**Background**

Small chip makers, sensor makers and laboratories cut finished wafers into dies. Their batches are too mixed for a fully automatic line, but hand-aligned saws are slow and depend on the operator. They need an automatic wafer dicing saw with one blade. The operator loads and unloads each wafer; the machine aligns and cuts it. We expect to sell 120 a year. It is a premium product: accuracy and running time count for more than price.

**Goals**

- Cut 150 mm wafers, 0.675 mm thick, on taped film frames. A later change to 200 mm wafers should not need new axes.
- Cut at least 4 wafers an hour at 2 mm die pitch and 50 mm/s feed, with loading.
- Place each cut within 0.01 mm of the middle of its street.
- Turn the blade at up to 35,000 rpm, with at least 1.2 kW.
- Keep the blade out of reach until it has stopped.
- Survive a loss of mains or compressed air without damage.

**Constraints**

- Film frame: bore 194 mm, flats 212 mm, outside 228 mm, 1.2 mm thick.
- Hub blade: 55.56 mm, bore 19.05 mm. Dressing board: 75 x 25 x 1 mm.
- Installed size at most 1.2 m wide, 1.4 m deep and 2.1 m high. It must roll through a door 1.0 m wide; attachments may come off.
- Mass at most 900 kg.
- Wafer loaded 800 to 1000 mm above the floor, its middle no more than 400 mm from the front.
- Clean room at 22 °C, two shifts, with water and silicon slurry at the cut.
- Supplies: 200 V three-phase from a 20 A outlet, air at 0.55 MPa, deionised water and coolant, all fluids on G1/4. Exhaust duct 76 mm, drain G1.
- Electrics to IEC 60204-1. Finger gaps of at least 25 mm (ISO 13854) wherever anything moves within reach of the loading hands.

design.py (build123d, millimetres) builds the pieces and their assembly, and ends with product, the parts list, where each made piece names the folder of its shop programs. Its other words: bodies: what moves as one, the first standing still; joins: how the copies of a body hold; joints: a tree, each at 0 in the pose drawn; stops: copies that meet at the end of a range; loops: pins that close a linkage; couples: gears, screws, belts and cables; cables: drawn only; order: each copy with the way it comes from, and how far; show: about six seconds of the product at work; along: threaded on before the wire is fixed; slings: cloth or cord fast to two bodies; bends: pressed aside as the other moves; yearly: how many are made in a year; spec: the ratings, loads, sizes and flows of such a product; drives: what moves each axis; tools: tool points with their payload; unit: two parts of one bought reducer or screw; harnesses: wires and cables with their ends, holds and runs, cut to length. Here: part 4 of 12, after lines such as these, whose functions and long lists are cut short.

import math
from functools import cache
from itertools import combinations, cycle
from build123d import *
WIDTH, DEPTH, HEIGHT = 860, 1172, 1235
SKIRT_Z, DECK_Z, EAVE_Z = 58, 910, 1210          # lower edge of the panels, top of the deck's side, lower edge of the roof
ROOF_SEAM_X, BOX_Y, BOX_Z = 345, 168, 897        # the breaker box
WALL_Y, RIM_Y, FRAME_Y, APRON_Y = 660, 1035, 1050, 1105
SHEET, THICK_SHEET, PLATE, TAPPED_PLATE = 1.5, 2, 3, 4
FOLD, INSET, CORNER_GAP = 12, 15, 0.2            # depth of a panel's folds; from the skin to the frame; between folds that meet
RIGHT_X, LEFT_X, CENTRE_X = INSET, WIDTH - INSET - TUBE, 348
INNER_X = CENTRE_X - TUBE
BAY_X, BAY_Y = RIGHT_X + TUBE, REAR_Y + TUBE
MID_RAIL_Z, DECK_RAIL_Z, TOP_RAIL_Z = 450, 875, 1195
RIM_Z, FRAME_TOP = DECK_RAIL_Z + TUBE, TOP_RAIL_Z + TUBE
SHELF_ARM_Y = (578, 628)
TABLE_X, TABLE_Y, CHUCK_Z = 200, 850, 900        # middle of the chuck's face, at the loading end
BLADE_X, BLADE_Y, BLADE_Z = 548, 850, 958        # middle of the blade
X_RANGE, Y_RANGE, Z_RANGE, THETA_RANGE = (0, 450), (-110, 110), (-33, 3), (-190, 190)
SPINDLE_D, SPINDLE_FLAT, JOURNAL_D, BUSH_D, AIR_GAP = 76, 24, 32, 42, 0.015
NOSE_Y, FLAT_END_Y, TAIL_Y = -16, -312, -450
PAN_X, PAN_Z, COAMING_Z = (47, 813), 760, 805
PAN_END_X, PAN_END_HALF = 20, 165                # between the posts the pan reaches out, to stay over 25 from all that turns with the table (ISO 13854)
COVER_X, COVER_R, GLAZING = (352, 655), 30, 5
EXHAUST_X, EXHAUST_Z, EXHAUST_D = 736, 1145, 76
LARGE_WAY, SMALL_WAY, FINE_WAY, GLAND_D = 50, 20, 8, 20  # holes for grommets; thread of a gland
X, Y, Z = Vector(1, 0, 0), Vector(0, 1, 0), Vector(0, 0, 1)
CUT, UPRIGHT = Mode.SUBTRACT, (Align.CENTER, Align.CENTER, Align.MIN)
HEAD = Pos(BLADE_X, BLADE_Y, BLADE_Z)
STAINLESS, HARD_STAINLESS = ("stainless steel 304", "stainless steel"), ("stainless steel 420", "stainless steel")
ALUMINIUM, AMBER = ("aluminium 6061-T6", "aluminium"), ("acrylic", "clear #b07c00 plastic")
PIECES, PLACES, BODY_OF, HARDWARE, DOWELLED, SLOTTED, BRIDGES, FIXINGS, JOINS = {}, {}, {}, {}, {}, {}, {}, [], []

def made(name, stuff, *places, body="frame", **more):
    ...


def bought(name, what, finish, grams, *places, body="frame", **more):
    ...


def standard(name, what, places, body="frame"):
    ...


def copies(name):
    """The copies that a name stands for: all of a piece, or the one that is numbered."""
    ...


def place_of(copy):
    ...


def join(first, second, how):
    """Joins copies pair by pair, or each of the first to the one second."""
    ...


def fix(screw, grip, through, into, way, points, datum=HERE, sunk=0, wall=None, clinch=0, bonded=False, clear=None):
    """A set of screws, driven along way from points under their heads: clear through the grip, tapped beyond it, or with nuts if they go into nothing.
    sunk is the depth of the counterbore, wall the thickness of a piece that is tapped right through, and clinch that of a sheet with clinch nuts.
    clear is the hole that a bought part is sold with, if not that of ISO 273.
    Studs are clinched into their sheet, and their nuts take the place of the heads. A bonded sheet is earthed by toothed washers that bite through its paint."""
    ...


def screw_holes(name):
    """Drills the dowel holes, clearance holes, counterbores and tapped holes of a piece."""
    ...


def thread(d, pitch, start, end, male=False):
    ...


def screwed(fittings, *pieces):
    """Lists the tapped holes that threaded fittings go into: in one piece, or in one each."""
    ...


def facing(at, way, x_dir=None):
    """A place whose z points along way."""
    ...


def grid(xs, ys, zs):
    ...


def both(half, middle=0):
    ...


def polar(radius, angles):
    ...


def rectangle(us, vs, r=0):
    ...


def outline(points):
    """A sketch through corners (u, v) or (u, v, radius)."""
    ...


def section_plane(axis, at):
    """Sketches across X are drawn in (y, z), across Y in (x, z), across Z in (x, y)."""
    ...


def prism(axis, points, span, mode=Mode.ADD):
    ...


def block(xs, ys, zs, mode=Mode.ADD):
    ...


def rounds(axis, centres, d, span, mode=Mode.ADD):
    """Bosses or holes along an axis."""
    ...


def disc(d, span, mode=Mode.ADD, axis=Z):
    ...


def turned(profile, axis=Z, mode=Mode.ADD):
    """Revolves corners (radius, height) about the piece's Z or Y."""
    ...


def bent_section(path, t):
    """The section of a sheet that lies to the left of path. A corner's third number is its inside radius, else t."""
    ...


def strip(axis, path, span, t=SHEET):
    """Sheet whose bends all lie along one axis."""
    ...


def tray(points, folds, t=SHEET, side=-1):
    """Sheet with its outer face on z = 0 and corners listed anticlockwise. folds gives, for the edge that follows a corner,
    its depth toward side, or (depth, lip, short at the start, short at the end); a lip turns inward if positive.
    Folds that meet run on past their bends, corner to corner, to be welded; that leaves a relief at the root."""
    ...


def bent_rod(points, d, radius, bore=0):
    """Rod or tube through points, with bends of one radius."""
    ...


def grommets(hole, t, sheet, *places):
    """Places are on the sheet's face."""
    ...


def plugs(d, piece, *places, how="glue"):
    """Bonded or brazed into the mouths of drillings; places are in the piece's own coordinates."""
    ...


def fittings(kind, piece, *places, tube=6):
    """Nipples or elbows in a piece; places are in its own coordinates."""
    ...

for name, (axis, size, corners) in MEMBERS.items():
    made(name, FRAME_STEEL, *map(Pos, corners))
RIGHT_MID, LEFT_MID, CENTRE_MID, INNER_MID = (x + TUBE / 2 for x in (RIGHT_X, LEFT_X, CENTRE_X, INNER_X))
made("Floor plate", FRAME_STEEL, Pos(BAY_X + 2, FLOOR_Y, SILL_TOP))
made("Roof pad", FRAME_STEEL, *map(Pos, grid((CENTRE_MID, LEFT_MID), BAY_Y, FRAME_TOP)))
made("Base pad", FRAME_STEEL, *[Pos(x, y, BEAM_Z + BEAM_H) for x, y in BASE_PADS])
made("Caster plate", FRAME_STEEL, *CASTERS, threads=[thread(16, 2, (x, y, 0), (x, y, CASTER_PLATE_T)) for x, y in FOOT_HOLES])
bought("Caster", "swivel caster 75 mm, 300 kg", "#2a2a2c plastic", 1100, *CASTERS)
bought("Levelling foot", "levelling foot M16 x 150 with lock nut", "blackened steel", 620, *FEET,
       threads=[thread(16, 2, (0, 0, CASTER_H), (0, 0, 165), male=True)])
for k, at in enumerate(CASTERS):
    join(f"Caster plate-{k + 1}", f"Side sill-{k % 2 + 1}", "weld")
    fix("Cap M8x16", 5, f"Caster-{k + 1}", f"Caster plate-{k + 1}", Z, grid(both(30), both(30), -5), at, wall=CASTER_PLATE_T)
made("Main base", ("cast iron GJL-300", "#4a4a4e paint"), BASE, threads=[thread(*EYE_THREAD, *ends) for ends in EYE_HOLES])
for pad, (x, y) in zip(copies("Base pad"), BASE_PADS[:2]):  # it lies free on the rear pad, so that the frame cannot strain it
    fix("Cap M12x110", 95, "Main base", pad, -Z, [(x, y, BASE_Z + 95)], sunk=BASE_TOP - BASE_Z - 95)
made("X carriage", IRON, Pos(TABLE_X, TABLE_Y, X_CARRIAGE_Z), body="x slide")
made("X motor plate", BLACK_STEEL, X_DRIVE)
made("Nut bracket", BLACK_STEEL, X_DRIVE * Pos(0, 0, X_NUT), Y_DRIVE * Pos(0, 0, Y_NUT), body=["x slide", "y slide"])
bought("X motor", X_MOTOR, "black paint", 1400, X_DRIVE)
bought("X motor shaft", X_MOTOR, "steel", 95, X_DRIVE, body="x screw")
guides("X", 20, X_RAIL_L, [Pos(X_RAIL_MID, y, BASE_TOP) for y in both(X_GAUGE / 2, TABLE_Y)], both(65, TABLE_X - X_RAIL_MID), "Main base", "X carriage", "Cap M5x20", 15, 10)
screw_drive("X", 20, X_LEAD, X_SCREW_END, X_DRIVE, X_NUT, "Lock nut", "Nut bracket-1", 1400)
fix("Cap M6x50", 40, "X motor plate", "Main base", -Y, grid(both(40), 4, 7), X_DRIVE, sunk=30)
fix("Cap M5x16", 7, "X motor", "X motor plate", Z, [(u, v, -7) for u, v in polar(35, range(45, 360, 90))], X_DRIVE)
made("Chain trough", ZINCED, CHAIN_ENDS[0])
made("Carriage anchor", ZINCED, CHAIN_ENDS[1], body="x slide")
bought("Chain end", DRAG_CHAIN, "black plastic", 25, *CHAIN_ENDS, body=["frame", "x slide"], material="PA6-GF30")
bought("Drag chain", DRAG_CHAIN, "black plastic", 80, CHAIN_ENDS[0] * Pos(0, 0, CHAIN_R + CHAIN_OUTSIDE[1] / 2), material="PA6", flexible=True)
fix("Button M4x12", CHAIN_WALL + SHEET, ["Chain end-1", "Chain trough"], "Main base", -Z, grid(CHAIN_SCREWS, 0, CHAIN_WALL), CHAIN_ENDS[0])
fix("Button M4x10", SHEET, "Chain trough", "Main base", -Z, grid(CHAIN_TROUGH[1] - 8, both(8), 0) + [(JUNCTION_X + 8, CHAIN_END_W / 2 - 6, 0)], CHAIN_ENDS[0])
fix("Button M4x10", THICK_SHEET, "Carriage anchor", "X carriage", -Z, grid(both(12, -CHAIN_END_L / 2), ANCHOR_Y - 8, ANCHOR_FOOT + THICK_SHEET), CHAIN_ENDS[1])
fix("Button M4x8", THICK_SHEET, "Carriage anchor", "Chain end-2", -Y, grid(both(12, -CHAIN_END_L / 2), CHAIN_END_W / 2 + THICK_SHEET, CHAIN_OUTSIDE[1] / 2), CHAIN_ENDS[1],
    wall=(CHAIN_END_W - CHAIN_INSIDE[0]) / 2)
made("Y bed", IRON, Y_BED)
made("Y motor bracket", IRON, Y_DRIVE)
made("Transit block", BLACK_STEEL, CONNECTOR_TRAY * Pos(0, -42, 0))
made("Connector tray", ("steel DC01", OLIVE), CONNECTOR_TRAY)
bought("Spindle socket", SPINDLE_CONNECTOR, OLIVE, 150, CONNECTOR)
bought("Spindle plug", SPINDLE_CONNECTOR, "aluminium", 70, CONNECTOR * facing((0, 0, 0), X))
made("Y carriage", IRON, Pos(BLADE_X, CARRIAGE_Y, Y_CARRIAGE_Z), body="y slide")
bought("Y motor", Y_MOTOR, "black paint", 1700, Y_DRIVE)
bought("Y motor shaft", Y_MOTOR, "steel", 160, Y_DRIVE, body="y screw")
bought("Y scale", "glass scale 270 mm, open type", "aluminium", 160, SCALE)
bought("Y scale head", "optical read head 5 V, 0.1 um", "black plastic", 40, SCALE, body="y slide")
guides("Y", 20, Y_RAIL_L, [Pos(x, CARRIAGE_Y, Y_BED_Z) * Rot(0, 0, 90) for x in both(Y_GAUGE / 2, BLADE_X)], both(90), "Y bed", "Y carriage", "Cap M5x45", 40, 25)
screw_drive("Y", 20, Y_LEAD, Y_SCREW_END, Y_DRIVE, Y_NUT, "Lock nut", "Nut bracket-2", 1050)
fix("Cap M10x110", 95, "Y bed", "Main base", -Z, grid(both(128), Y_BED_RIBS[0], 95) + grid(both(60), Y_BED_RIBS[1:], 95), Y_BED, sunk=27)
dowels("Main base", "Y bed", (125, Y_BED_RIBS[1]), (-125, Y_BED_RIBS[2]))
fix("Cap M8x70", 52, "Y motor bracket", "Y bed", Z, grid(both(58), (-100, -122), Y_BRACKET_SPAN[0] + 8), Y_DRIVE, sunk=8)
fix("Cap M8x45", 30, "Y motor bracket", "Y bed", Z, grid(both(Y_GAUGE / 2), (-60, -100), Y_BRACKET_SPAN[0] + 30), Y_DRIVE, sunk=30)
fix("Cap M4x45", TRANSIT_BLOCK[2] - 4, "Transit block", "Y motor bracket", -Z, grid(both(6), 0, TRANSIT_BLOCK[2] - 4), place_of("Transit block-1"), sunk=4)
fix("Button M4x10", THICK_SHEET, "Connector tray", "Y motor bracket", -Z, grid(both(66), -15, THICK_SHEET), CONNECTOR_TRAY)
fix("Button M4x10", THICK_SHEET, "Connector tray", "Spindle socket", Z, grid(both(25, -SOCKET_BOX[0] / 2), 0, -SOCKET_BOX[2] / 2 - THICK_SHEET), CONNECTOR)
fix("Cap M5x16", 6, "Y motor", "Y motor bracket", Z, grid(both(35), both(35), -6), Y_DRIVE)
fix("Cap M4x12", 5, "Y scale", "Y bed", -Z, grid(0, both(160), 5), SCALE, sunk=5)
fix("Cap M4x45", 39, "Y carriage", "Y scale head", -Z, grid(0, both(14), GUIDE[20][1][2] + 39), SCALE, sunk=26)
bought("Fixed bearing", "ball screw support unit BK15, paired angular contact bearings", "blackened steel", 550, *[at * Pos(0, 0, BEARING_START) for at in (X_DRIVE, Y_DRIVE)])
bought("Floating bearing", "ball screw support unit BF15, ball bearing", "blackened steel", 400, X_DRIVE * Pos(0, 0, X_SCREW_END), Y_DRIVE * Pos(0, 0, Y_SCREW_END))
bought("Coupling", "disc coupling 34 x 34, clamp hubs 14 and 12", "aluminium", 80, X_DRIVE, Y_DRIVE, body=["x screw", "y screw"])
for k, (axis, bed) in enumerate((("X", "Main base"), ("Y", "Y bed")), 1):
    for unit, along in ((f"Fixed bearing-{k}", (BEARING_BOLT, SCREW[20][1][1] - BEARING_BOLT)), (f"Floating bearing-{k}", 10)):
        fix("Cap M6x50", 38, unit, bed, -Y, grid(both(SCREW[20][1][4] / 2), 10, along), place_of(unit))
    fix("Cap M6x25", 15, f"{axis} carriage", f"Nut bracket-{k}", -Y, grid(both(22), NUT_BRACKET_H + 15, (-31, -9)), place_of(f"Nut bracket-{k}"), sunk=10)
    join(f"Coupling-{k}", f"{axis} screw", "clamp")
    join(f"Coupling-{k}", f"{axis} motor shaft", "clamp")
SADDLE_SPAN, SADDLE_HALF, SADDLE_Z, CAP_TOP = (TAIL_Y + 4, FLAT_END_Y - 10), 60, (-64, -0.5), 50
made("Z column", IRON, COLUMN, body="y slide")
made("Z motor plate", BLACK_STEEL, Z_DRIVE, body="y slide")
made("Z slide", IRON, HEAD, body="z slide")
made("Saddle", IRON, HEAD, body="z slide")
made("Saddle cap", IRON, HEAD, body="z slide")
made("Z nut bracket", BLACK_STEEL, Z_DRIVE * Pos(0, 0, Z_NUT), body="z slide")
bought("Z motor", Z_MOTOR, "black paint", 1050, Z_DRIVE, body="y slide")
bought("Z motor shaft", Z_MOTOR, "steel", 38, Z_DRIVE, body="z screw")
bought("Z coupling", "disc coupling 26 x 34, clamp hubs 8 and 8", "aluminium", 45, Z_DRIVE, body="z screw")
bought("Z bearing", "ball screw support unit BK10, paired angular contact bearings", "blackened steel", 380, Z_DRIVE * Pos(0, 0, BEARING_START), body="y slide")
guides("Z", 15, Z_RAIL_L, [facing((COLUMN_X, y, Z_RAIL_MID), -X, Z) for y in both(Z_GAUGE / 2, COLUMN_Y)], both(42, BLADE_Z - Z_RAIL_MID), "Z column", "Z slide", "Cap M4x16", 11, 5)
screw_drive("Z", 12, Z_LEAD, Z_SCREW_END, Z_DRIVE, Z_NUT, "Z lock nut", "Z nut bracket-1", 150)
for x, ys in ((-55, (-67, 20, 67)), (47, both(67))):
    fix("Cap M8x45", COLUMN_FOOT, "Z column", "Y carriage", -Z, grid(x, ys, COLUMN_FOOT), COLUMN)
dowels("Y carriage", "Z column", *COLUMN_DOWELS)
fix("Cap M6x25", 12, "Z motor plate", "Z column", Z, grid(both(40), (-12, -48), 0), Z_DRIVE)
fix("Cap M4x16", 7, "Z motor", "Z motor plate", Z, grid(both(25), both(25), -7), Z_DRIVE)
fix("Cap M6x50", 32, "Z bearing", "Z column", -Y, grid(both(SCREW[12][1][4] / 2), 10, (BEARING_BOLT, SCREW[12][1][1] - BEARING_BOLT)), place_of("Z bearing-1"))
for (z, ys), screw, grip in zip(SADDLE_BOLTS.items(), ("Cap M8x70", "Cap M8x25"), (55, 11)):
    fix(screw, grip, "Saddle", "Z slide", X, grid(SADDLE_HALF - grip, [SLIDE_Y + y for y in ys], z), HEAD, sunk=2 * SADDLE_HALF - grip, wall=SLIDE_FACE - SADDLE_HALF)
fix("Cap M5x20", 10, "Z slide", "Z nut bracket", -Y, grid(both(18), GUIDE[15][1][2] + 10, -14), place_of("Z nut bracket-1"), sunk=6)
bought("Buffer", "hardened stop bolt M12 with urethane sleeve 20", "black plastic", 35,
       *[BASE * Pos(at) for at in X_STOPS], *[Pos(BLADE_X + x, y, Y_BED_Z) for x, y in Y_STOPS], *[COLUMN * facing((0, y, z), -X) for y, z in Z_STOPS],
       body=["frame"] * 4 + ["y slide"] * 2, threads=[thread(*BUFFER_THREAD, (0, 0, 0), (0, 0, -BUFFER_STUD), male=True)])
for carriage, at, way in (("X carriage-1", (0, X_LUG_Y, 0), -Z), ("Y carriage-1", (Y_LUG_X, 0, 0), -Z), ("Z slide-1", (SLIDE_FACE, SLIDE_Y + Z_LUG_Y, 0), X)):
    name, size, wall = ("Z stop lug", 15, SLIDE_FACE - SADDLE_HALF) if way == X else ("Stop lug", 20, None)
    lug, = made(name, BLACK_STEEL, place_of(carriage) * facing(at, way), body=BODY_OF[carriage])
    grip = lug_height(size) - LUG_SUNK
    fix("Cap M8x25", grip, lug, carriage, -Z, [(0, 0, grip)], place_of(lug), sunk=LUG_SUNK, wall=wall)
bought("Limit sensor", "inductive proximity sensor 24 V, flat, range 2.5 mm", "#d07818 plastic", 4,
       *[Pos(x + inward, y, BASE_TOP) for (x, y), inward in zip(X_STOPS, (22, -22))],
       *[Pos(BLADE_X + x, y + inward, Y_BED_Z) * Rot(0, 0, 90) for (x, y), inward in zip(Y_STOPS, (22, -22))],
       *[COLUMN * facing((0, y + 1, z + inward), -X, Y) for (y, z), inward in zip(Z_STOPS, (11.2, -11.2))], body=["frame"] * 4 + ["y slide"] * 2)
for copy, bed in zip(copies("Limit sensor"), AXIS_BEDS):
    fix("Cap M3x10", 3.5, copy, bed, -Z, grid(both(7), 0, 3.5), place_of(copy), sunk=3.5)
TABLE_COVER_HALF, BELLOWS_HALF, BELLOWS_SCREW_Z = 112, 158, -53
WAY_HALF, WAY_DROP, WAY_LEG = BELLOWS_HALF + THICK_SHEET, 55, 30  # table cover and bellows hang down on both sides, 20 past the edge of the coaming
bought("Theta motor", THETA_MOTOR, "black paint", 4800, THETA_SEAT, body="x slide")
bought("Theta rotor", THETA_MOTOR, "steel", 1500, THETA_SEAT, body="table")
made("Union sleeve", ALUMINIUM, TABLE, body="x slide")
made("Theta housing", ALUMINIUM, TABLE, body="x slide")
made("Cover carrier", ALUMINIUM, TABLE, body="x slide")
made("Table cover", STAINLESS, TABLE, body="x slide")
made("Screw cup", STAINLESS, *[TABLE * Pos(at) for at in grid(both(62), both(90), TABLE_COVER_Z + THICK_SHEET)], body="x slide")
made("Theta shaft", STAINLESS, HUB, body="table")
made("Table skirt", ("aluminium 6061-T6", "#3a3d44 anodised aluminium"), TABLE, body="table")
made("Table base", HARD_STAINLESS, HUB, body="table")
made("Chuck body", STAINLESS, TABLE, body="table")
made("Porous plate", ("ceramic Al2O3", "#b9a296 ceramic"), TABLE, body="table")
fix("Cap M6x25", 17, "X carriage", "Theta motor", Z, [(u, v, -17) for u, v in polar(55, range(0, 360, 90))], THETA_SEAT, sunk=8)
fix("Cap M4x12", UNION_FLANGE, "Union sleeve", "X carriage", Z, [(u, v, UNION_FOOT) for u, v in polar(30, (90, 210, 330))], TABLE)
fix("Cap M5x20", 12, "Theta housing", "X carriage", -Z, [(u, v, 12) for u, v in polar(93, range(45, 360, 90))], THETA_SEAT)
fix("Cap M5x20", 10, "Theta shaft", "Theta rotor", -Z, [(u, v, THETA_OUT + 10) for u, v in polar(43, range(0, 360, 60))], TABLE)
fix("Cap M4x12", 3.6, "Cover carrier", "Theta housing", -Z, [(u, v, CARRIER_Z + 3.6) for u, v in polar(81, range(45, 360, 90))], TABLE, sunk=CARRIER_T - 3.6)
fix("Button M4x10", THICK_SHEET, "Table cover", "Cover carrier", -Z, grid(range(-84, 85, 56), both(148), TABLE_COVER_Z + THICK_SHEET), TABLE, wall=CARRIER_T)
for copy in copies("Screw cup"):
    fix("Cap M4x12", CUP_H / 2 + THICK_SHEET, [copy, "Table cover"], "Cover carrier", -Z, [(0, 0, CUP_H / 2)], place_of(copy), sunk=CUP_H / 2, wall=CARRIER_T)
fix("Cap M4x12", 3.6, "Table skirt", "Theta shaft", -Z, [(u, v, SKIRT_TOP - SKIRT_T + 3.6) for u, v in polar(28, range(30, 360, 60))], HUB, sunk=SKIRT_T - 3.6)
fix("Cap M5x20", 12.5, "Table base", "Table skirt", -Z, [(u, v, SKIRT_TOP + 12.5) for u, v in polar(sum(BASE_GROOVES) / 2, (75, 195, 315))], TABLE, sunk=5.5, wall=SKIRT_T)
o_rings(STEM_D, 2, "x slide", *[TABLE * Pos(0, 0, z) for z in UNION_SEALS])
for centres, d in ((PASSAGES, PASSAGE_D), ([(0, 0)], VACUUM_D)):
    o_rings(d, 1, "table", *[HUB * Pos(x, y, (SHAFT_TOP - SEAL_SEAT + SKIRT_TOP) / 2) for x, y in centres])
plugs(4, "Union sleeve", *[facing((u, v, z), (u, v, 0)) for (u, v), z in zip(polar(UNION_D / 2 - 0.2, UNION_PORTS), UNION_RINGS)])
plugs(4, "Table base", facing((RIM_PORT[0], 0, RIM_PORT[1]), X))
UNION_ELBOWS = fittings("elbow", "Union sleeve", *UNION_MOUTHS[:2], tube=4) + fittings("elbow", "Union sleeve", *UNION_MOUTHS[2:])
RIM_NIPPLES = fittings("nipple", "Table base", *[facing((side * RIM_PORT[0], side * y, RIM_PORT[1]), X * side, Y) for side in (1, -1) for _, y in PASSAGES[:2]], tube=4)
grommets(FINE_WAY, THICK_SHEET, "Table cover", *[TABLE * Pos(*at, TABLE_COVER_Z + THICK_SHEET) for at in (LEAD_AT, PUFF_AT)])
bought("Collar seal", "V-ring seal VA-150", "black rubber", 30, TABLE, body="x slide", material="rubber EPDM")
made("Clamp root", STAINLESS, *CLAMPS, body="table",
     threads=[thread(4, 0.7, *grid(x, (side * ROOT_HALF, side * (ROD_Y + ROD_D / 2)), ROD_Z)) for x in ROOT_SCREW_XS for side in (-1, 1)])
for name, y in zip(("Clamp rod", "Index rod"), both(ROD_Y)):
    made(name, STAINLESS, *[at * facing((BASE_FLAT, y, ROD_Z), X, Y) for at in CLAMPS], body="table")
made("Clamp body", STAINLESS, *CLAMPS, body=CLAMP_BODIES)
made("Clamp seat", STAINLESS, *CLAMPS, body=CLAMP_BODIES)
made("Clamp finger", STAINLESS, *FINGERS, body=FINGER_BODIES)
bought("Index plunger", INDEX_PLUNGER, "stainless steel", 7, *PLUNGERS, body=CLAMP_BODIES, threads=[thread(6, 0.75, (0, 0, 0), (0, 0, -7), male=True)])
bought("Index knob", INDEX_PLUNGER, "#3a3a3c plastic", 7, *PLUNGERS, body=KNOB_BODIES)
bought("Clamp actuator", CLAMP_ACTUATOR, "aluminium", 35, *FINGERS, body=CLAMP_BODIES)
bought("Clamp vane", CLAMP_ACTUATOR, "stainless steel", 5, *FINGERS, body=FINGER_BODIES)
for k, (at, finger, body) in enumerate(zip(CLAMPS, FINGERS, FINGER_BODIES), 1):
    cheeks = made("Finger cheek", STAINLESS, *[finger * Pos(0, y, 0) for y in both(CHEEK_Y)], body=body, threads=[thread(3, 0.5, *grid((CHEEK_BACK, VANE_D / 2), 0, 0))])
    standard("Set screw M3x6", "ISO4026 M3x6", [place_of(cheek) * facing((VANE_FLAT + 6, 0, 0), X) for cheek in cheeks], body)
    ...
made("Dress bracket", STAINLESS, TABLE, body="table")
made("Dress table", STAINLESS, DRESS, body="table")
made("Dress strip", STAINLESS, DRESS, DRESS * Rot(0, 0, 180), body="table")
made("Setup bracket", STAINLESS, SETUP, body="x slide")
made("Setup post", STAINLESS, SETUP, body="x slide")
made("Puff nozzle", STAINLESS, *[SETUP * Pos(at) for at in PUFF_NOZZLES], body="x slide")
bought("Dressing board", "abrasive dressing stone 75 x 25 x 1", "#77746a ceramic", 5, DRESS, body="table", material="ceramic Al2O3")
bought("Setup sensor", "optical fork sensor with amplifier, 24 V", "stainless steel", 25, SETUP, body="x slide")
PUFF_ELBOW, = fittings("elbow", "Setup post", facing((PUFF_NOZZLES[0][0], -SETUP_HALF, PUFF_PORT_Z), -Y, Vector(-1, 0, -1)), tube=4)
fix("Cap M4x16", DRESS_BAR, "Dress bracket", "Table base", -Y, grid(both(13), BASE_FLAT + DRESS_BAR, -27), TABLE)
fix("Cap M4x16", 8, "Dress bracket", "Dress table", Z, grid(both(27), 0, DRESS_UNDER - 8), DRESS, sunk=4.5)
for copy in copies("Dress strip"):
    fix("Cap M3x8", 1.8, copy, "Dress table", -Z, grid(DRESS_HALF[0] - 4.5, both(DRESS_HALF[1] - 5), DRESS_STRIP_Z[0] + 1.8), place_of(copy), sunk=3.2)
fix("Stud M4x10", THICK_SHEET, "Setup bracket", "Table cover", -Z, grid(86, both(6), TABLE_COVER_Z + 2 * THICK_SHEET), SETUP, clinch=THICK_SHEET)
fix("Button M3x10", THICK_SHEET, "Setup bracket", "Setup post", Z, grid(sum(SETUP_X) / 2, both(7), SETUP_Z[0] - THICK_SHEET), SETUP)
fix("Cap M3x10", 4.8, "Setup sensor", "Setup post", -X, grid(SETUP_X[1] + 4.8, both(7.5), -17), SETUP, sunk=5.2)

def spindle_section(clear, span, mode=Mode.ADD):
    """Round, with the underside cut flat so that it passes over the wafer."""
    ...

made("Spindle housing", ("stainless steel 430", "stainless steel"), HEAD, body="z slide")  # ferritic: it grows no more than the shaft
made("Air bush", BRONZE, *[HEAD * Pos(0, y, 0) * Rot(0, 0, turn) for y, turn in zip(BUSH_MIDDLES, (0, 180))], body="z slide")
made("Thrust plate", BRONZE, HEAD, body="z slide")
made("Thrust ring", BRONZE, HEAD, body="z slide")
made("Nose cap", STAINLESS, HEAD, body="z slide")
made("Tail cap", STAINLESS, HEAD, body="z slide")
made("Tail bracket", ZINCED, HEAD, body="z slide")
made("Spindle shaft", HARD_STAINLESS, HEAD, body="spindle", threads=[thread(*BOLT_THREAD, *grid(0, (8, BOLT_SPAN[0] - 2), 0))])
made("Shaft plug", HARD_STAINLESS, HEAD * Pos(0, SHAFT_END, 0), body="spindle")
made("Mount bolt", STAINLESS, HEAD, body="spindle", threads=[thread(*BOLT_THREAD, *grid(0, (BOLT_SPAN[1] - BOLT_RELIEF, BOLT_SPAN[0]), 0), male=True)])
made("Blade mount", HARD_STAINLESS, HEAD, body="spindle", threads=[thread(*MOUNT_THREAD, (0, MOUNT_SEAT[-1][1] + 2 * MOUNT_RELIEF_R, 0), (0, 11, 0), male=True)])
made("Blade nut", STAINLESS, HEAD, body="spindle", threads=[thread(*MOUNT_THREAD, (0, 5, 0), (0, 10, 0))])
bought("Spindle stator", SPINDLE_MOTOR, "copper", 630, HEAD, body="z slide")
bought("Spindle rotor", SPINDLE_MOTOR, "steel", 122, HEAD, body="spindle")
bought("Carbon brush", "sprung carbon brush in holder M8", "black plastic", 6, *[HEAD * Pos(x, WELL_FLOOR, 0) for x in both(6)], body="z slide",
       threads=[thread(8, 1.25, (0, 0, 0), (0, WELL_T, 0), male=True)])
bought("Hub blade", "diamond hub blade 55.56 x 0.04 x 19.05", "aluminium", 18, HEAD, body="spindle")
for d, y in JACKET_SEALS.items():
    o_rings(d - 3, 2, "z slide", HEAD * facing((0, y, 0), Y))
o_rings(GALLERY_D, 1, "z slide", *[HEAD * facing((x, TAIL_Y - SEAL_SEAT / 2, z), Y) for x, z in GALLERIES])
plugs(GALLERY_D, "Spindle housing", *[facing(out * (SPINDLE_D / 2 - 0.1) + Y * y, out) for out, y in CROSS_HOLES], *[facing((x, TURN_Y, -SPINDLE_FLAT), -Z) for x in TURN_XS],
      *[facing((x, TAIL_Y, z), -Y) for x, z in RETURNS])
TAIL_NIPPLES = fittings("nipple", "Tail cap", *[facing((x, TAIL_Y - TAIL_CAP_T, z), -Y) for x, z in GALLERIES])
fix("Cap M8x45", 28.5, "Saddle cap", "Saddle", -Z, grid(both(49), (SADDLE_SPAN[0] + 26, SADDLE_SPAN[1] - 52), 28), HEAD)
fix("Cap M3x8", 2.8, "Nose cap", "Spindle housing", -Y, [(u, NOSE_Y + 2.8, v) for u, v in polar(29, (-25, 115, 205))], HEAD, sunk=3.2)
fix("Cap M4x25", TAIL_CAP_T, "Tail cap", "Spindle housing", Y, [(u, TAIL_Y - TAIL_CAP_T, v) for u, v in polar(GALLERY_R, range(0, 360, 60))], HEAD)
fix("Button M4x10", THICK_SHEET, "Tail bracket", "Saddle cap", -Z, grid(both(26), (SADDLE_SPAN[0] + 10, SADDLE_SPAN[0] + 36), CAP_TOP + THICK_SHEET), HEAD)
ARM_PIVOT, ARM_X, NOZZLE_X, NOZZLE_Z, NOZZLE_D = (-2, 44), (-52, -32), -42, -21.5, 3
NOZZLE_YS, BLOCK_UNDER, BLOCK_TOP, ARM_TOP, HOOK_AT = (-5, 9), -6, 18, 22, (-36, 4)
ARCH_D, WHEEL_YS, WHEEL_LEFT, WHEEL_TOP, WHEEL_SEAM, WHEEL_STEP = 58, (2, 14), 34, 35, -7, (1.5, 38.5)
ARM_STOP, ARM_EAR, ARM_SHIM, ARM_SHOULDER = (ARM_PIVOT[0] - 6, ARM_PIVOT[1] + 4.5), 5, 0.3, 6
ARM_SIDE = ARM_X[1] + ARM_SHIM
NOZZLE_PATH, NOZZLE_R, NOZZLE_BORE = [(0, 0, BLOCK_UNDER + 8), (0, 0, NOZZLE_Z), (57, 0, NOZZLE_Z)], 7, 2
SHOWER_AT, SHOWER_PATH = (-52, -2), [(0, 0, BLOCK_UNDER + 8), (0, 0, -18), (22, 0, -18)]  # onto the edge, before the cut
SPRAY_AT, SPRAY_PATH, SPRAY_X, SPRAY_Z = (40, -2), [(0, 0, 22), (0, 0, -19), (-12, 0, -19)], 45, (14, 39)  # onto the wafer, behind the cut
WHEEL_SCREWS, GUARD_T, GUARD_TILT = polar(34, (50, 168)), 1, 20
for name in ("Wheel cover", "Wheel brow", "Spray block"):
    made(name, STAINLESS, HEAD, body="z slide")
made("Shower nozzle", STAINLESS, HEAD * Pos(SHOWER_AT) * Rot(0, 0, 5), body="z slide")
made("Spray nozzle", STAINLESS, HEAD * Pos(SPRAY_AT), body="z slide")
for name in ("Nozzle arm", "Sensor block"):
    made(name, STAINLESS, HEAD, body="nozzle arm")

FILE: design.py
for name, y, holder in zip(("Rear nozzle", "Front nozzle"), NOZZLE_YS, ("Wheel cover-1", "Nozzle arm-1")):
    made(name, STAINLESS, HEAD * Pos(NOZZLE_X, y, 0), body=BODY_OF[holder])
    plugs(NOZZLE_BORE, name, facing(NOZZLE_PATH[-1], X), how="solder")
    join(name, holder, "solder")  # silver-brazed with a torch
made("Arm hook", STAINLESS, HEAD * Pos(HOOK_AT[0], 0, HOOK_AT[1]), body="nozzle arm")
made("Splash guard", STAINLESS, HEAD * Pos(SPRAY_X + GUARD_T, -4, 13) * Rot(0, -GUARD_TILT, 0), body="z slide")
bought("Pivot screw", "low-head shoulder screw 5 x 6, M4", "stainless steel", 3, HEAD * facing((ARM_SIDE, *ARM_PIVOT), -X), body="z slide",
       threads=[thread(4, 0.7, (0, 0, 0), (0, 0, -7), male=True)])
bought("Shim", "bronze shim washer 5 x 10 x 0.3", "bronze", 0.15, place_of("Pivot screw-1"), body="z slide")
standard("Wave washer", "DIN137 M5", [place_of("Pivot screw-1") * Pos(0, 0, ARM_SHIM + ARM_EAR)], "z slide")
bought("Stop pin", "stainless slotted spring pin ISO 8752, 2 x 10", "stainless steel", 0.15, HEAD * facing((ARM_SIDE - 4.5, *ARM_STOP), X, -Y), body="z slide")
bought("Breakage sensor", "optical blade breakage sensor with amplifier, 24 V", "stainless steel", 35, HEAD, body="nozzle arm")
HEAD_NIPPLES = [nipple for piece, at in (("Spray block", (*SPRAY_AT, SPRAY_Z[1])), ("Nozzle arm", (NOZZLE_X, NOZZLE_YS[1], ARM_TOP)),
                                         ("Wheel cover", (NOZZLE_X, NOZZLE_YS[0], BLOCK_TOP)), ("Wheel cover", (*SHOWER_AT, BLOCK_TOP)))
                for nipple in fittings("nipple", piece, Pos(at) * Rot(0, 0, 30))]
screwed(copies("Pivot screw"), "Wheel cover")
join("Arm hook", "Nozzle arm", "solder")
join("Stop pin", "Wheel cover", "press")
join("Shower nozzle", "Wheel cover", "solder")
join("Spray nozzle", "Spray block", "solder")
fix("Cap M3x16", 10.5, ["Wheel cover", "Nose cap"], "Spindle housing", -Y, [(u, NOSE_Y + 10.5, v) for u, v in WHEEL_SCREWS], HEAD, sunk=7.5)
fix("Cap M3x10", 5, "Wheel brow", "Wheel cover", -Y, grid((16.5, 28.5), WHEEL_YS[0] + 5, 30.5), HEAD, sunk=7)
fix("Cap M3x8", 1.8, "Nozzle arm", "Sensor block", X, grid(ARM_X[1] - 1.8, 7.5, (26, 34)), HEAD, sunk=ARM_EAR - 1.8)
fix("Cap M3x16", SPRAY_X + GUARD_T - WHEEL_LEFT, ["Splash guard", "Spray block"], "Wheel cover", -X, grid(SPRAY_X + GUARD_T, -7, (26, 32)), HEAD)
fix("Cap M3x10", 4, "Breakage sensor", "Sensor block", -Z, grid(-17.5, both(3, sum(WHEEL_YS) / 2), WHEEL_STEP[1] + 4), HEAD)

# ---------------------------------------------------------------- microscope, carried beside the spindle
SCOPE_X, SCOPE_ARM_X, SCOPE_ARM_Z, SCOPE_BACK = -110, (-130, -85), (40, 100), -24
SCOPE_Z = (10, 142.5)  # RMS objective: 45 from its shoulder to the wafer at Z -22, 150 to the image; C-mount: 17.5 to the image
HOOD_X, HOOD_Y, HOOD_Z, HOOD_CHIN = (-182, -82), (-150, 32), (20, 232), (-136, -22)
SLEEVE_X, SLEEVE_Y, SLEEVE_TOP = (HOOD_X[0] + 3, HOOD_X[1] - SHEET), (-312, HOOD_Y[0] + 25), HOOD_Z[1] - 3
SLEEVE_WAY = (SCOPE_X - 4, SCOPE_ARM_Z[1] + 20)  # for the leads of camera and lights
SPLITTER, SPLITTER_Z, LAMP_THREAD, SCOPE_HALF = 12.5, 34, (10, 1), 24  # the cube that turns the vertical light down through the objective


def make_scope_foot():
    with BuildPart() as p:
        prism(Y, [(-76, -42), (-SADDLE_HALF, -42), (-SADDLE_HALF, SCOPE_ARM_Z[0]), (SCOPE_ARM_X[0], SCOPE_ARM_Z[0]), (SCOPE_ARM_X[0], 22), (-76, 22)], (-440, -340))
        screw_holes("Scope foot")
    return p.part


def make_scope_arm():
    with BuildPart() as p:
        block(SCOPE_ARM_X, (-440, SCOPE_BACK), SCOPE_ARM_Z)
        prism(X, rectangle((-320, -55), (SCOPE_ARM_Z[0] + 10, SCOPE_ARM_Z[1] - 10), 9), (SCOPE_ARM_X[0], SCOPE_ARM_X[0] + 28), CUT)
        screw_holes("Scope arm")
    return p.part


def make_scope_body():
    with BuildPart() as p:
        seat = SPLITTER_Z + SPLITTER / 2
        block(both(SCOPE_HALF), (SCOPE_BACK, 20), SCOPE_Z)
        disc(12, SCOPE_Z, CUT)
        disc(18, (SCOPE_Z[0], seat), CUT)
        rounds(X, [(0, SPLITTER_Z)], LAMP_THREAD[0], (-SCOPE_HALF, 0), CUT)
        disc(20.32, (SCOPE_Z[0], SCOPE_Z[0] + 8), CUT)  # RMS objective thread
        disc(25.4, (SCOPE_Z[1] - 7, SCOPE_Z[1]), CUT)  # C-mount
        screw_holes("Scope body")
    return p.part


def make_objective():
    with BuildPart() as p:
        turned([(0, 5), (10.16, 5), (10.16, 0), (13, 0), (13, -9), (20, -9), (20, -27), (8, -27), (8, -25), (0, -25)])
    return p.part


def make_beam_splitter():
    with BuildPart() as p:
        Box(SPLITTER, SPLITTER, SPLITTER)
    return p.part


def make_vertical_light():
    with BuildPart() as p:
        turned([(0, -10), (LAMP_THREAD[0] / 2, -10), (LAMP_THREAD[0] / 2, 0), (10, 0), (10, 26, 1), (0, 26)])
    return p.part


def make_camera():
    with BuildPart() as p:
        turned([(0, -4), (12.7, -4), (12.7, 0), (15, 0), (15, 20), (0, 20)])
        prism(Z, rectangle(both(15), both(15), 2), (20, 70))
    return p.part


def make_scope_hood():
    with BuildPart() as p:
        strip(X, [(HOOD_Y[1], HOOD_CHIN[1]), (HOOD_Y[1], HOOD_Z[1]), (HOOD_Y[0], HOOD_Z[1])], HOOD_X)
        prism(Y, [(HOOD_X[0], HOOD_CHIN[1]), HOOD_CHIN, (HOOD_CHIN[0], HOOD_Z[0], 6), (HOOD_X[0], HOOD_Z[0])], (HOOD_Y[1] - SHEET, HOOD_Y[1]), CUT)
        for k in range(3):
            prism(Z, rectangle(both(2, HOOD_X[0] + 12 + 11 * k), (-85, 5), 1.5), (HOOD_Z[1] - SHEET, HOOD_Z[1]), CUT)
    return p.part


def scope_cheek(name, low):
    with BuildPart() as p:
        front, top = HOOD_Y[1] - SHEET, HOOD_Z[1] - SHEET
        chin = [(-40, HOOD_Z[0]), (-25, low)] * (low < HOOD_Z[0])
        prism(X, [(HOOD_Y[0], HOOD_Z[0]), *chin, (front, low), (front, top, SHEET), (HOOD_Y[0], top)], (0, SHEET))
        screw_holes(name)
    return p.part


def make_scope_left_cheek():
    return scope_cheek("Scope left cheek", HOOD_CHIN[1])


def make_scope_right_cheek():
    return scope_cheek("Scope right cheek", HOOD_Z[0])


def make_scope_sleeve():
    """Fills the opening in the wall when Y is forward, but for the room that Z needs; there the exhaust draws air toward the wet side."""
    with BuildPart() as p:
        strip(Y, [(SLEEVE_X[1], HOOD_Z[0]), (SLEEVE_X[1], SLEEVE_TOP), (SLEEVE_X[0], SLEEVE_TOP)], SLEEVE_Y)
        block((SLEEVE_X[1] - SHEET, SLEEVE_X[1]), (SLEEVE_Y[1], SCOPE_BACK - 6), SCOPE_ARM_Z)  # tongue under the front screws of the hood
        screw_holes("Scope sleeve")
    return p.part


def make_sleeve_cheek():
    with BuildPart() as p:
        block((0, SHEET), SLEEVE_Y, (HOOD_Z[0], SLEEVE_TOP - SHEET))
    return p.part

def make_sleeve_floor():
    """Shuts sleeve and hood underneath and at the back, so that they lead no mist to the drives."""
    with BuildPart() as p:
        xs, back = (SLEEVE_X[0] + SHEET, SLEEVE_X[1] - SHEET), (SLEEVE_Y[0], SLEEVE_Y[0] + SHEET)
        strip(X, [(back[0], SLEEVE_TOP - 2 * SHEET), (back[0], HOOD_Z[0]), (SCOPE_BACK - 1, HOOD_Z[0])], xs)
        block((SCOPE_ARM_X[0] - 0.5, xs[1]), back, (SCOPE_ARM_Z[0] - 0.5, SCOPE_ARM_Z[1] + 0.5), CUT)
        rounds(Y, [SLEEVE_WAY], SMALL_WAY, back, CUT)
    return p.part


SCOPE = HEAD * Pos(SCOPE_X, 0, 0)
made("Scope foot", ALUMINIUM, HEAD, body="z slide")
made("Scope arm", ALUMINIUM, HEAD, body="z slide")
made("Scope body", ("aluminium 6061-T6", "#1a1a1c aluminium"), SCOPE, body="z slide")  # anodised black, against stray light
made("Scope hood", STAINLESS, HEAD, body="z slide")
made("Scope left cheek", STAINLESS, HEAD * Pos(HOOD_X[1] - SHEET, 0, 0), body="z slide")
made("Scope right cheek", STAINLESS, HEAD * Pos(HOOD_X[0], 0, 0), body="z slide")
made("Scope sleeve", STAINLESS, HEAD, body="z slide")
made("Sleeve cheek", STAINLESS, HEAD * Pos(SLEEVE_X[0], 0, 0), body="z slide")
made("Sleeve floor", STAINLESS, HEAD, body="z slide")
bought("Objective", "microscope objective 5x, RMS thread, with ring light 24 V 3 W", "black paint", 120, SCOPE * Pos(0, 0, SCOPE_Z[0]), body="z slide",
       threads=[thread(20.32, 0.706, (0, 0, 0), (0, 0, 5), male=True)])
bought("Camera", "CCD camera 12 V 2 W with C-mount tube", "black paint", 110, SCOPE * Pos(0, 0, SCOPE_Z[1]), body="z slide", threads=[thread(25.4, 0.794, (0, 0, 0), (0, 0, -4), male=True)])
bought("Beam splitter", "beam splitter cube 12.5, 50:50, coated against reflection", "clear", 5, SCOPE * Pos(0, 0, SPLITTER_Z), body="z slide", material="glass")
bought("Vertical light", "coaxial LED spot light 12 V 1 W with condenser lens, M10 x 1", "black paint", 25, SCOPE * facing((-SCOPE_HALF, 0, SPLITTER_Z), -X), body="z slide",
       threads=[thread(*LAMP_THREAD, (0, 0, 0), (0, 0, -10), male=True)])
screwed(["Objective-1", "Camera-1", "Vertical light-1"], "Scope body")
join("Beam splitter", "Scope body", "glue")  # by its corners, against the shoulder
join("Sleeve cheek", "Scope sleeve", "weld")
join("Sleeve floor", "Scope sleeve", "weld")
join("Sleeve floor", "Sleeve cheek", "weld")
grommets(SMALL_WAY, THICK_SHEET, "Sleeve floor", HEAD * facing((SLEEVE_WAY[0], SLEEVE_Y[0], SLEEVE_WAY[1]), -Y))
join("Scope left cheek", "Scope hood", "weld")
join("Scope right cheek", "Scope hood", "weld")
fix("Cap M6x25", 16, "Scope foot", "Saddle", X, grid(-76, (-432, -350), (-12, -34)), HEAD)
fix("Cap M6x50", 36, "Scope arm", "Scope foot", -Z, grid((-120, -95), (-425, -355), SCOPE_ARM_Z[0] + 36), HEAD, sunk=24)
fix("Cap M5x45", 37, "Scope body", "Scope arm", -Y, grid(both(15), SCOPE_BACK + 37, (52, 88)), SCOPE, sunk=7)
fix("Button M4x8", SHEET, "Scope sleeve", "Scope arm", -X, grid(HOOD_X[1] - SHEET, (-175, -160), 70), HEAD)
fix("Button M4x10", 2 * SHEET, ["Scope left cheek", "Scope sleeve"], "Scope arm", -X, grid(HOOD_X[1], (HOOD_Y[0] + 12, SCOPE_BACK - 20), (52, 88)), HEAD)


# ---------------------------------------------------------------- wet chamber: pan, bellows, deck and walls
WALL_FACE, WALL_X, PAN_MID = WALL_Y + THICK_SHEET, (298, WIDTH - INSET), (PAN_END_X + PAN_X[1]) / 2
PAN, WALL = Pos(0, TABLE_Y, PAN_Z), Pos(0, WALL_FACE, 0)
SLOT_HALF, CHUTE_HALF, CHUTE_Z = (336, 95), 60, 725
CHUTE_L, CHUTE_DEPTH, CHUTE_FALL = 130, 29, 3  # its depth at the closed end, and its fall in degrees
PAN_YS, PAN_WALL, PAN_BACK_H = (WALL_Y - SHEET - TABLE_Y, RIM_Y - TABLE_Y), RIM_Z - PAN_Z, 110
PAN_INSIDE = (PAN_YS[0] + SHEET, PAN_YS[1] - SHEET)
SLIDE_STRIP, SLIDE_PLAY, GASKET_T, GASKET_GAP = (10, 20), 1.5, 1.5, 1.25  # the strips that carry the bellows, and their room to grow; the gaskets, free and squeezed
BELLOWS_PLATE, BELLOWS_SCREWS = (-33, 13), range(-144, 145, 96)
SHUTTER_HALF, SHUTTER_SPAN, SHUTTER_FLOAT, GUIDE_SPAN = 45, (-65, 79), 2, (852, 1051)  # it floats in its guide, so that the cabinet cannot push the spindle
SHUTTER_COLLAR, WIPER_T, WIPER_GRIP, WIPER_RIM, WIPER_EAR = (2.1, 9), 1.5, 0.3, 4, 8
WIPER_SCREWS = [*polar(42.5, (45, 135)), *[(x, -SPINDLE_FLAT - 4.5) for x in both(20)]]
CURTAIN_X, CURTAIN_Z, CURTAIN_D, CURTAIN_WALL, CURTAIN_BACK, CURTAIN_END = (473, 485), 930, 6, 1.5, -22, 1025
PUSH_IN = 16  # how far a pipe goes into its elbow, past collet and seal
SPLASH_EDGE = [(1026, DECK_Z), (1004, 1115), (870, 1206), (WALL_FACE, 1220)]
MANIFOLD_X, MANIFOLD_Z, MANIFOLD_PORTS = 588, 1082, (-18, -6, 6, 18)
WALL_WINDOW = rectangle((322, 346), (1180, 1214), 1)
DECK_TOP, HOOD_WAY, LEAD_WAY = RIM_Z + SHEET, (780, 1032), (MANIFOLD_X - 46, MANIFOLD_Z)
DECK_GLANDS, DECK_WAY = [(66, 70), (66, 106)], (102, 88)  # into the breaker box
KERB_X, KERB_YS, KERB_H, LOW_KERB_H = INNER_X - 0.5, (BOX_Y - 3 * SHEET - 0.5, WALL_Y - SHEET), 20, 5  # the low one passes under the breaker box
SPOUT_X, DRIP_Z, DRIP_SET = (50, WALL_X[0] - 2), (DECK_Z, 930, 942), 2.5  # where the deck drains into the pan; the foot of the column wall, which laps the kerb


def make_pan():
    """Floor and left wall, whose bends run right through, so that no corner needs a relief; front, back and right end are welded to it."""
    with BuildPart() as p:
        (right, left), lip = PAN_X, 28
        strip(Y, [(right, 0), (left, 0), (left, PAN_WALL), (left + lip, PAN_WALL)], PAN_INSIDE)
        block((PAN_END_X, right), both(PAN_END_HALF), (0, SHEET))
        block(both(SLOT_HALF[0], PAN_MID), both(SLOT_HALF[1]), (0, SHEET), CUT)
        prism(Z, rectangle((765, 800), both(CHUTE_HALF - 10), 8), (0, SHEET), CUT)  # outlet
        screw_holes("Pan")
    return p.part


def make_pan_end():
    (back, front), right = PAN_INSIDE, PAN_X[0]
    with BuildPart() as p:
        strip(Z, [(right, front), (right, PAN_END_HALF), (PAN_END_X, PAN_END_HALF), (PAN_END_X, -PAN_END_HALF), (right, -PAN_END_HALF), (right, back)], (SHEET, PAN_WALL))
        screw_holes("Pan end")
    return p.part


def make_pan_rim():
    """Caps the right end, and rests on the deck rail and the front post."""
    with BuildPart() as p:
        block((RIGHT_X, PAN_X[0] + SHEET), PAN_INSIDE, (PAN_WALL, PAN_WALL + SHEET))
        prism(Z, rectangle((PAN_END_X + SHEET, PAN_X[1]), both(PAN_END_HALF - SHEET), SHEET), (PAN_WALL, PAN_WALL + SHEET), CUT)
        screw_holes("Pan rim")
    return p.part


def make_pan_front():
    with BuildPart() as p:
        strip(X, [(PAN_YS[1], 0), (PAN_YS[1], PAN_WALL), (PAN_YS[1] + 11, PAN_WALL)], PAN_X)
        screw_holes("Pan front")
    return p.part


def make_pan_back():
    with BuildPart() as p:
        block(PAN_X, (PAN_YS[0], PAN_YS[0] + SHEET), (0, PAN_BACK_H))
    return p.part


def make_slide_strip():
    """The stiffeners of the bellows ride on it from wall to wall, over the edge of the coaming."""
    with BuildPart() as p:
        block(both(PAN_X[1] - PAN_MID - SHEET - SLIDE_PLAY), (0, SLIDE_STRIP[0]), (-SLIDE_STRIP[1], 0))
        screw_holes("Slide strip")
    return p.part


def way_arch(half, top, leg, under):
    """The outline of what spans the slot and hangs down on both sides of it."""
    side = [(half - leg, under), (half - leg, -WAY_DROP), (half, -WAY_DROP), (half, top)]
    return side + [(-y, z) for y, z in side[::-1]]


def make_bellows_gasket():
    with BuildPart() as p:
        prism(X, way_arch(WAY_HALF, BELLOWS_PLATE[1], 10, 0), (GASKET_GAP - GASKET_T, GASKET_GAP))
        screw_holes("Bellows gasket")
    return p.part


def make_coaming():
    x, y = SLOT_HALF
    with BuildPart() as p:
        strip(Z, [(-x, -y), (-x, y), (x + SHEET, y)], (0, COAMING_Z - PAN_Z - SHEET))
        screw_holes("Coaming")
    return p.part


def chute_rim(x):
    """Where the sloping chute meets the underside of the pan."""
    return CHUTE_DEPTH + x * math.tan(math.radians(CHUTE_FALL))


def make_chute():
    with BuildPart() as p:
        top = chute_rim(CHUTE_L)
        strip(X, [(-CHUTE_HALF, top), (-CHUTE_HALF, 0), (CHUTE_HALF, 0), (CHUTE_HALF, top)], (0, CHUTE_L))
        prism(Y, [(0, CHUTE_DEPTH), (CHUTE_L, top), (0, top)], both(CHUTE_HALF), CUT)
    return p.part


def make_chute_end():
    with BuildPart() as p:
        block((-SHEET, 0), both(CHUTE_HALF), (0, chute_rim(-SHEET)))
    return p.part


def bellows(name, length, pleats=16, flank=21):
    """A pleated roof and two legs of coated fabric between two end plates, with a stiffener in each crest."""
    half = (length - 4) / pleats / 2
    rise, skin = math.sqrt(flank ** 2 - half ** 2), min(0.5 * flank / half, 8)
    folds = [(2 + k * half, rise * (k % 2 == 0)) for k in range(2 * pleats + 1)]
    with BuildPart() as p:
        loft([section_plane(X, x) * outline(way_arch(BELLOWS_HALF - sunk, -4 - sunk, skin, -4 - sunk - skin)) for x, sunk in folds], ruled=True)
        for x in (0, length - 2):
            prism(X, way_arch(WAY_HALF, BELLOWS_PLATE[1], WAY_LEG, BELLOWS_PLATE[0]), (x, x + 2))
        for x, _ in folds[1::2]:
            prism(X, way_arch(BELLOWS_HALF - 0.9 * skin, -4 - 0.9 * skin, WAY_LEG - 10, BELLOWS_PLATE[0]), both(0.4, x))
        screw_holes(name)
    return p.part


def make_right_bellows():
    return bellows("Right bellows", BELLOWS_X[1] - BELLOWS_X[0])


def make_left_bellows():
    return bellows("Left bellows", BELLOWS_X[3] - BELLOWS_X[2])


def make_deck():
    with BuildPart() as p:
        tray([corner[:2] for corner in rectangle((INSET, INNER_MID + 10), (BAY_Y + 2, WALL_Y + SHEET))], {2: (46, 0, INNER_MID + 10 - SPOUT_X[1], SPOUT_X[0] - INSET)})
        block((KERB_X, CENTRE_X), (BOX_Y, WALL_Y), (-SHEET, 0), CUT)
        rounds(Z, DECK_GLANDS, GLAND_D + 0.5, (-SHEET, 0), CUT)
        rounds(Z, [DECK_WAY], SMALL_WAY, (-SHEET, 0), CUT)
        screw_holes("Deck")
    return p.part


def make_deck_kerb():
    """Stands behind the feet of breaker box and column wall and runs on to the spout, so that the deck's water can only go into the pan."""
    back, front = KERB_YS
    with BuildPart() as p:
        strip(Z, [(INSET, back), (KERB_X, back), (KERB_X, front), (SPOUT_X[1] - 2, front)], (0, KERB_H))
    return p.part


def make_low_kerb():
    """Shuts the deck's outer side, behind the edge of the panel."""
    back, front = KERB_YS
    with BuildPart() as p:
        strip(Z, [(SPOUT_X[0] + 2, front), (INSET, front), (INSET, back + SHEET)], (0, LOW_KERB_H))
    return p.part


def make_column_wall():
    with BuildPart() as p:
        foot, knee, top = DRIP_Z
        strip(Y, [(-DRIP_SET, foot), (-DRIP_SET, knee), (0, top), (0, FRAME_TOP)], (BOX_Y + 1, WALL_Y))
        block((-DRIP_SET - SHEET, 0), (KERB_YS[1] - 4, WALL_Y), (foot, DECK_TOP + KERB_H + 0.5), CUT)
        block((-SHEET, 0), (SHELF_ARM_Y[0] - 5, SHELF_ARM_Y[1] + 5), (EAVE_Z - 5, FRAME_TOP), CUT)
        screw_holes("Column wall")
    return p.part


def make_chamber_wall():
    through = (-THICK_SHEET, 0)
    with BuildPart() as p:
        prism(Y, [(WALL_X[0], 850), (PAN_X[1] - 4, 850), (PAN_X[1] - 4, 908), (WALL_X[1], 908), (WALL_X[1], HEIGHT - 2), (WALL_X[0], HEIGHT - 2)], through)
        prism(Y, rectangle(both(40, BLADE_X), (BLADE_Z + Z_RANGE[0] - SPINDLE_FLAT - 2, BLADE_Z + Z_RANGE[1] + 40), 12), through, CUT)
        prism(Y, rectangle((BLADE_X + HOOD_X[0] - 4, BLADE_X + HOOD_X[1] + 5), (BLADE_Z + Z_RANGE[0] + HOOD_Z[0] - 3, TOP_RAIL_Z + 1), 2), through, CUT)
        prism(Y, WALL_WINDOW, through, CUT)
        rounds(Y, [(EXHAUST_X, EXHAUST_Z)], EXHAUST_D + 0.4, through, CUT)
        rounds(Y, [(x, CURTAIN_Z) for x in CURTAIN_X], CURTAIN_D + 0.2, through, CUT)
        rounds(Y, [(MANIFOLD_X + x, MANIFOLD_Z) for x in MANIFOLD_PORTS], 9, through, CUT)
        rounds(Y, [HOOD_WAY], LARGE_WAY, through, CUT)  # hoses of the flow meters
        rounds(Y, [LEAD_WAY], FINE_WAY, through, CUT)
        screw_holes("Chamber wall")
    return p.part


def make_wall_bezel():
    with BuildPart() as p:
        prism(Y, rectangle((WALL_X[0], COVER_X[0] - 1), (1087, HEIGHT - 4), 1), (0, SHEET))
        prism(Y, WALL_WINDOW, (0, SHEET), CUT)
        prism(Y, bent_section([(304, 1144), (346, 1144), (346, 1169), (304, 1169)], SHEET), (0, SHEET), CUT)  # slit round a knock-out
        screw_holes("Wall bezel")
    return p.part


def make_splash_wall():
    with BuildPart() as p:
        tray([(WALL_FACE, DECK_Z), *SPLASH_EDGE], dict.fromkeys((1, 2, 3, 4), (14, 0, SHEET, SHEET)))
        screw_holes("Splash wall")
    return p.part


def collar(name, clear, span):
    """A ring round the spindle, with an ear for each screw of the wiper."""
    with BuildSketch(mode=Mode.PRIVATE) as sketch:
        Circle(SPINDLE_D / 2 + WIPER_RIM)
        with Locations((0, -SPINDLE_FLAT - WIPER_RIM)):
            Rectangle(2 * SPINDLE_D, SPINDLE_D, align=(Align.CENTER, Align.MAX), mode=CUT)
        with Locations(*WIPER_SCREWS):
            Circle(WIPER_EAR / 2)
        roots = [corner for corner in sketch.vertices() if any(abs(math.dist((corner.X, corner.Y), at) - WIPER_EAR / 2) < 0.01 for at in WIPER_SCREWS)
                 and (abs(math.hypot(corner.X, corner.Y) - SPINDLE_D / 2 - WIPER_RIM) < 0.01 or abs(corner.Y + SPINDLE_FLAT + WIPER_RIM) < 0.01)]
        fillet(roots, 2)
    extrude(section_plane(Y, span[0]) * sketch.sketch, amount=span[1] - span[0], dir=Y)
    spindle_section(clear, (0, span[1]), CUT)
    screw_holes(name)


def make_shutter():
    """Rides up and down on the spindle, which slides through it."""
    with BuildPart() as p:
        prism(Y, rectangle(both(SHUTTER_HALF), SHUTTER_SPAN, 5), (0.1, SHUTTER_COLLAR[0]))
        collar("Shutter", 0.3, SHUTTER_COLLAR)
    return p.part


def make_wiper():
    """Strips the slurry off the spindle before that goes back over the Y drive."""
    with BuildPart() as p:
        collar("Wiper", -WIPER_GRIP, (0, WIPER_T))
    return p.part


def make_wiper_plate():
    with BuildPart() as p:
        collar("Wiper plate", 1, (0, SHEET))
    return p.part


def make_shutter_guide():
    with BuildPart() as p:
        low, high = BLADE_Z + Z_RANGE[0] - SHUTTER_FLOAT, BLADE_Z + Z_RANGE[1] + SHUTTER_FLOAT
        prism(Y, rectangle(both(56), GUIDE_SPAN, 2), (0, 4))
        prism(Y, rectangle(both(SHUTTER_HALF + SHUTTER_FLOAT), (low + SHUTTER_SPAN[0], high + SHUTTER_SPAN[1]), 4), (0, 2.2), CUT)
        prism(Y, rectangle(both(SPINDLE_D / 2 + WIPER_RIM + SHUTTER_FLOAT), (low + WIPER_SCREWS[-1][1] - WIPER_EAR / 2, high + SPINDLE_D / 2 + WIPER_RIM), 12), (0, 4), CUT)
        screw_holes("Shutter guide")
    return p.part


def make_curtain_pipe():
    end = CURTAIN_END - WALL_FACE
    with BuildPart() as p:
        turned(rectangle((CURTAIN_D / 2 - CURTAIN_WALL, CURTAIN_D / 2), (CURTAIN_BACK, end)), Y)
        disc(4, (end - 9, end), CUT, Y)  # a screw shuts its end
        rounds(Z, [(0, TABLE_Y - WALL_FACE + 20 * k) for k in range(-4, 5)], 1, (-CURTAIN_D, 0), CUT)  # jets
    return p.part


def make_pipe_elbow():
    with BuildPart() as p:
        turned([(CURTAIN_D / 2, -PUSH_IN), (5.5, -PUSH_IN), (5.5, 13, 3), (0, 13), (0, 0), (CURTAIN_D / 2, 0)])
        rounds(X, [(0, 8)], 9, (0, 16))
        disc(4, (0, 10.5), CUT)
        rounds(X, [(0, 8)], 3.8, (0, 16), CUT)
    return p.part


def make_curtain_post():
    inner = RIM_Y - SHEET - CURTAIN_END
    with BuildPart() as p:
        prism(X, [(0, -55), (inner, -55), (inner, -26), (0, -26, 3.2), (0, 7), (-12, 7), (-12, -12), (-6, -12, 3.2), (-6, -32), (0, -32, 3.2)], both(13))
        rounds(Y, [(x, 0) for x in both((CURTAIN_X[1] - CURTAIN_X[0]) / 2)], CURTAIN_D + 0.1, (-12, 0), CUT)
        screw_holes("Curtain post")
    return p.part


def make_water_manifold():
    with BuildPart() as p:
        block(both(36), (0, 12), both(10))
        rounds(Y, [(x, 0) for x in MANIFOLD_PORTS], 5, (0, 12), CUT)
        screw_holes("Water manifold")
    return p.part


def make_exhaust_pipe():
    with BuildPart() as p:
        turned(rectangle((EXHAUST_D / 2 - SHEET, EXHAUST_D / 2), (-30, WALL_FACE + 5)), Y)
    return p.part


def make_exhaust_plate():
    with BuildPart() as p:
        prism(Y, rectangle((-68, 102), (-63, 64), 4), (-SHEET, 0))
        disc(EXHAUST_D + 0.2, (-SHEET, 0), CUT, Y)
        screw_holes("Exhaust plate")
    return p.part


def make_duct_stub():
    with BuildPart() as p:
        ribs = [(50 - 3 * (k % 2), 12 - 3 * k) for k in range(10)]
        turned([(EXHAUST_D / 2, 12), *ribs, (EXHAUST_D / 2, ribs[-1][1])][::-1], Y)
    return p.part


def make_duct_cuff():
    with BuildPart() as p:
        turned([(31, -45), (52, -45, 2), (52, -15), (EXHAUST_D / 2, -15), (EXHAUST_D / 2, -30), (31, -30)], Y)
    return p.part


def make_supply_hose():
    with BuildPart() as p:
        coil = [(278, 330), (278, 450), (116, 450), (0, 280), (0, 0), (258, 0), (258, 420), (19, 270), (19, 50), (238, 50), (238, 200)]
        bent_rod([(x, y, 0) for x, y in coil], 16, 105, bore=10)
        rounds(Y, [(278, 0)], 16, (305, 330))
        rounds(Y, [(238, 0)], 16, (200, 225))
    return p.part


BELLOWS_X = (PAN_END_X + SHEET, *both(TABLE_COVER_HALF + GASKET_GAP, TABLE_X), PAN_X[1] - SHEET)
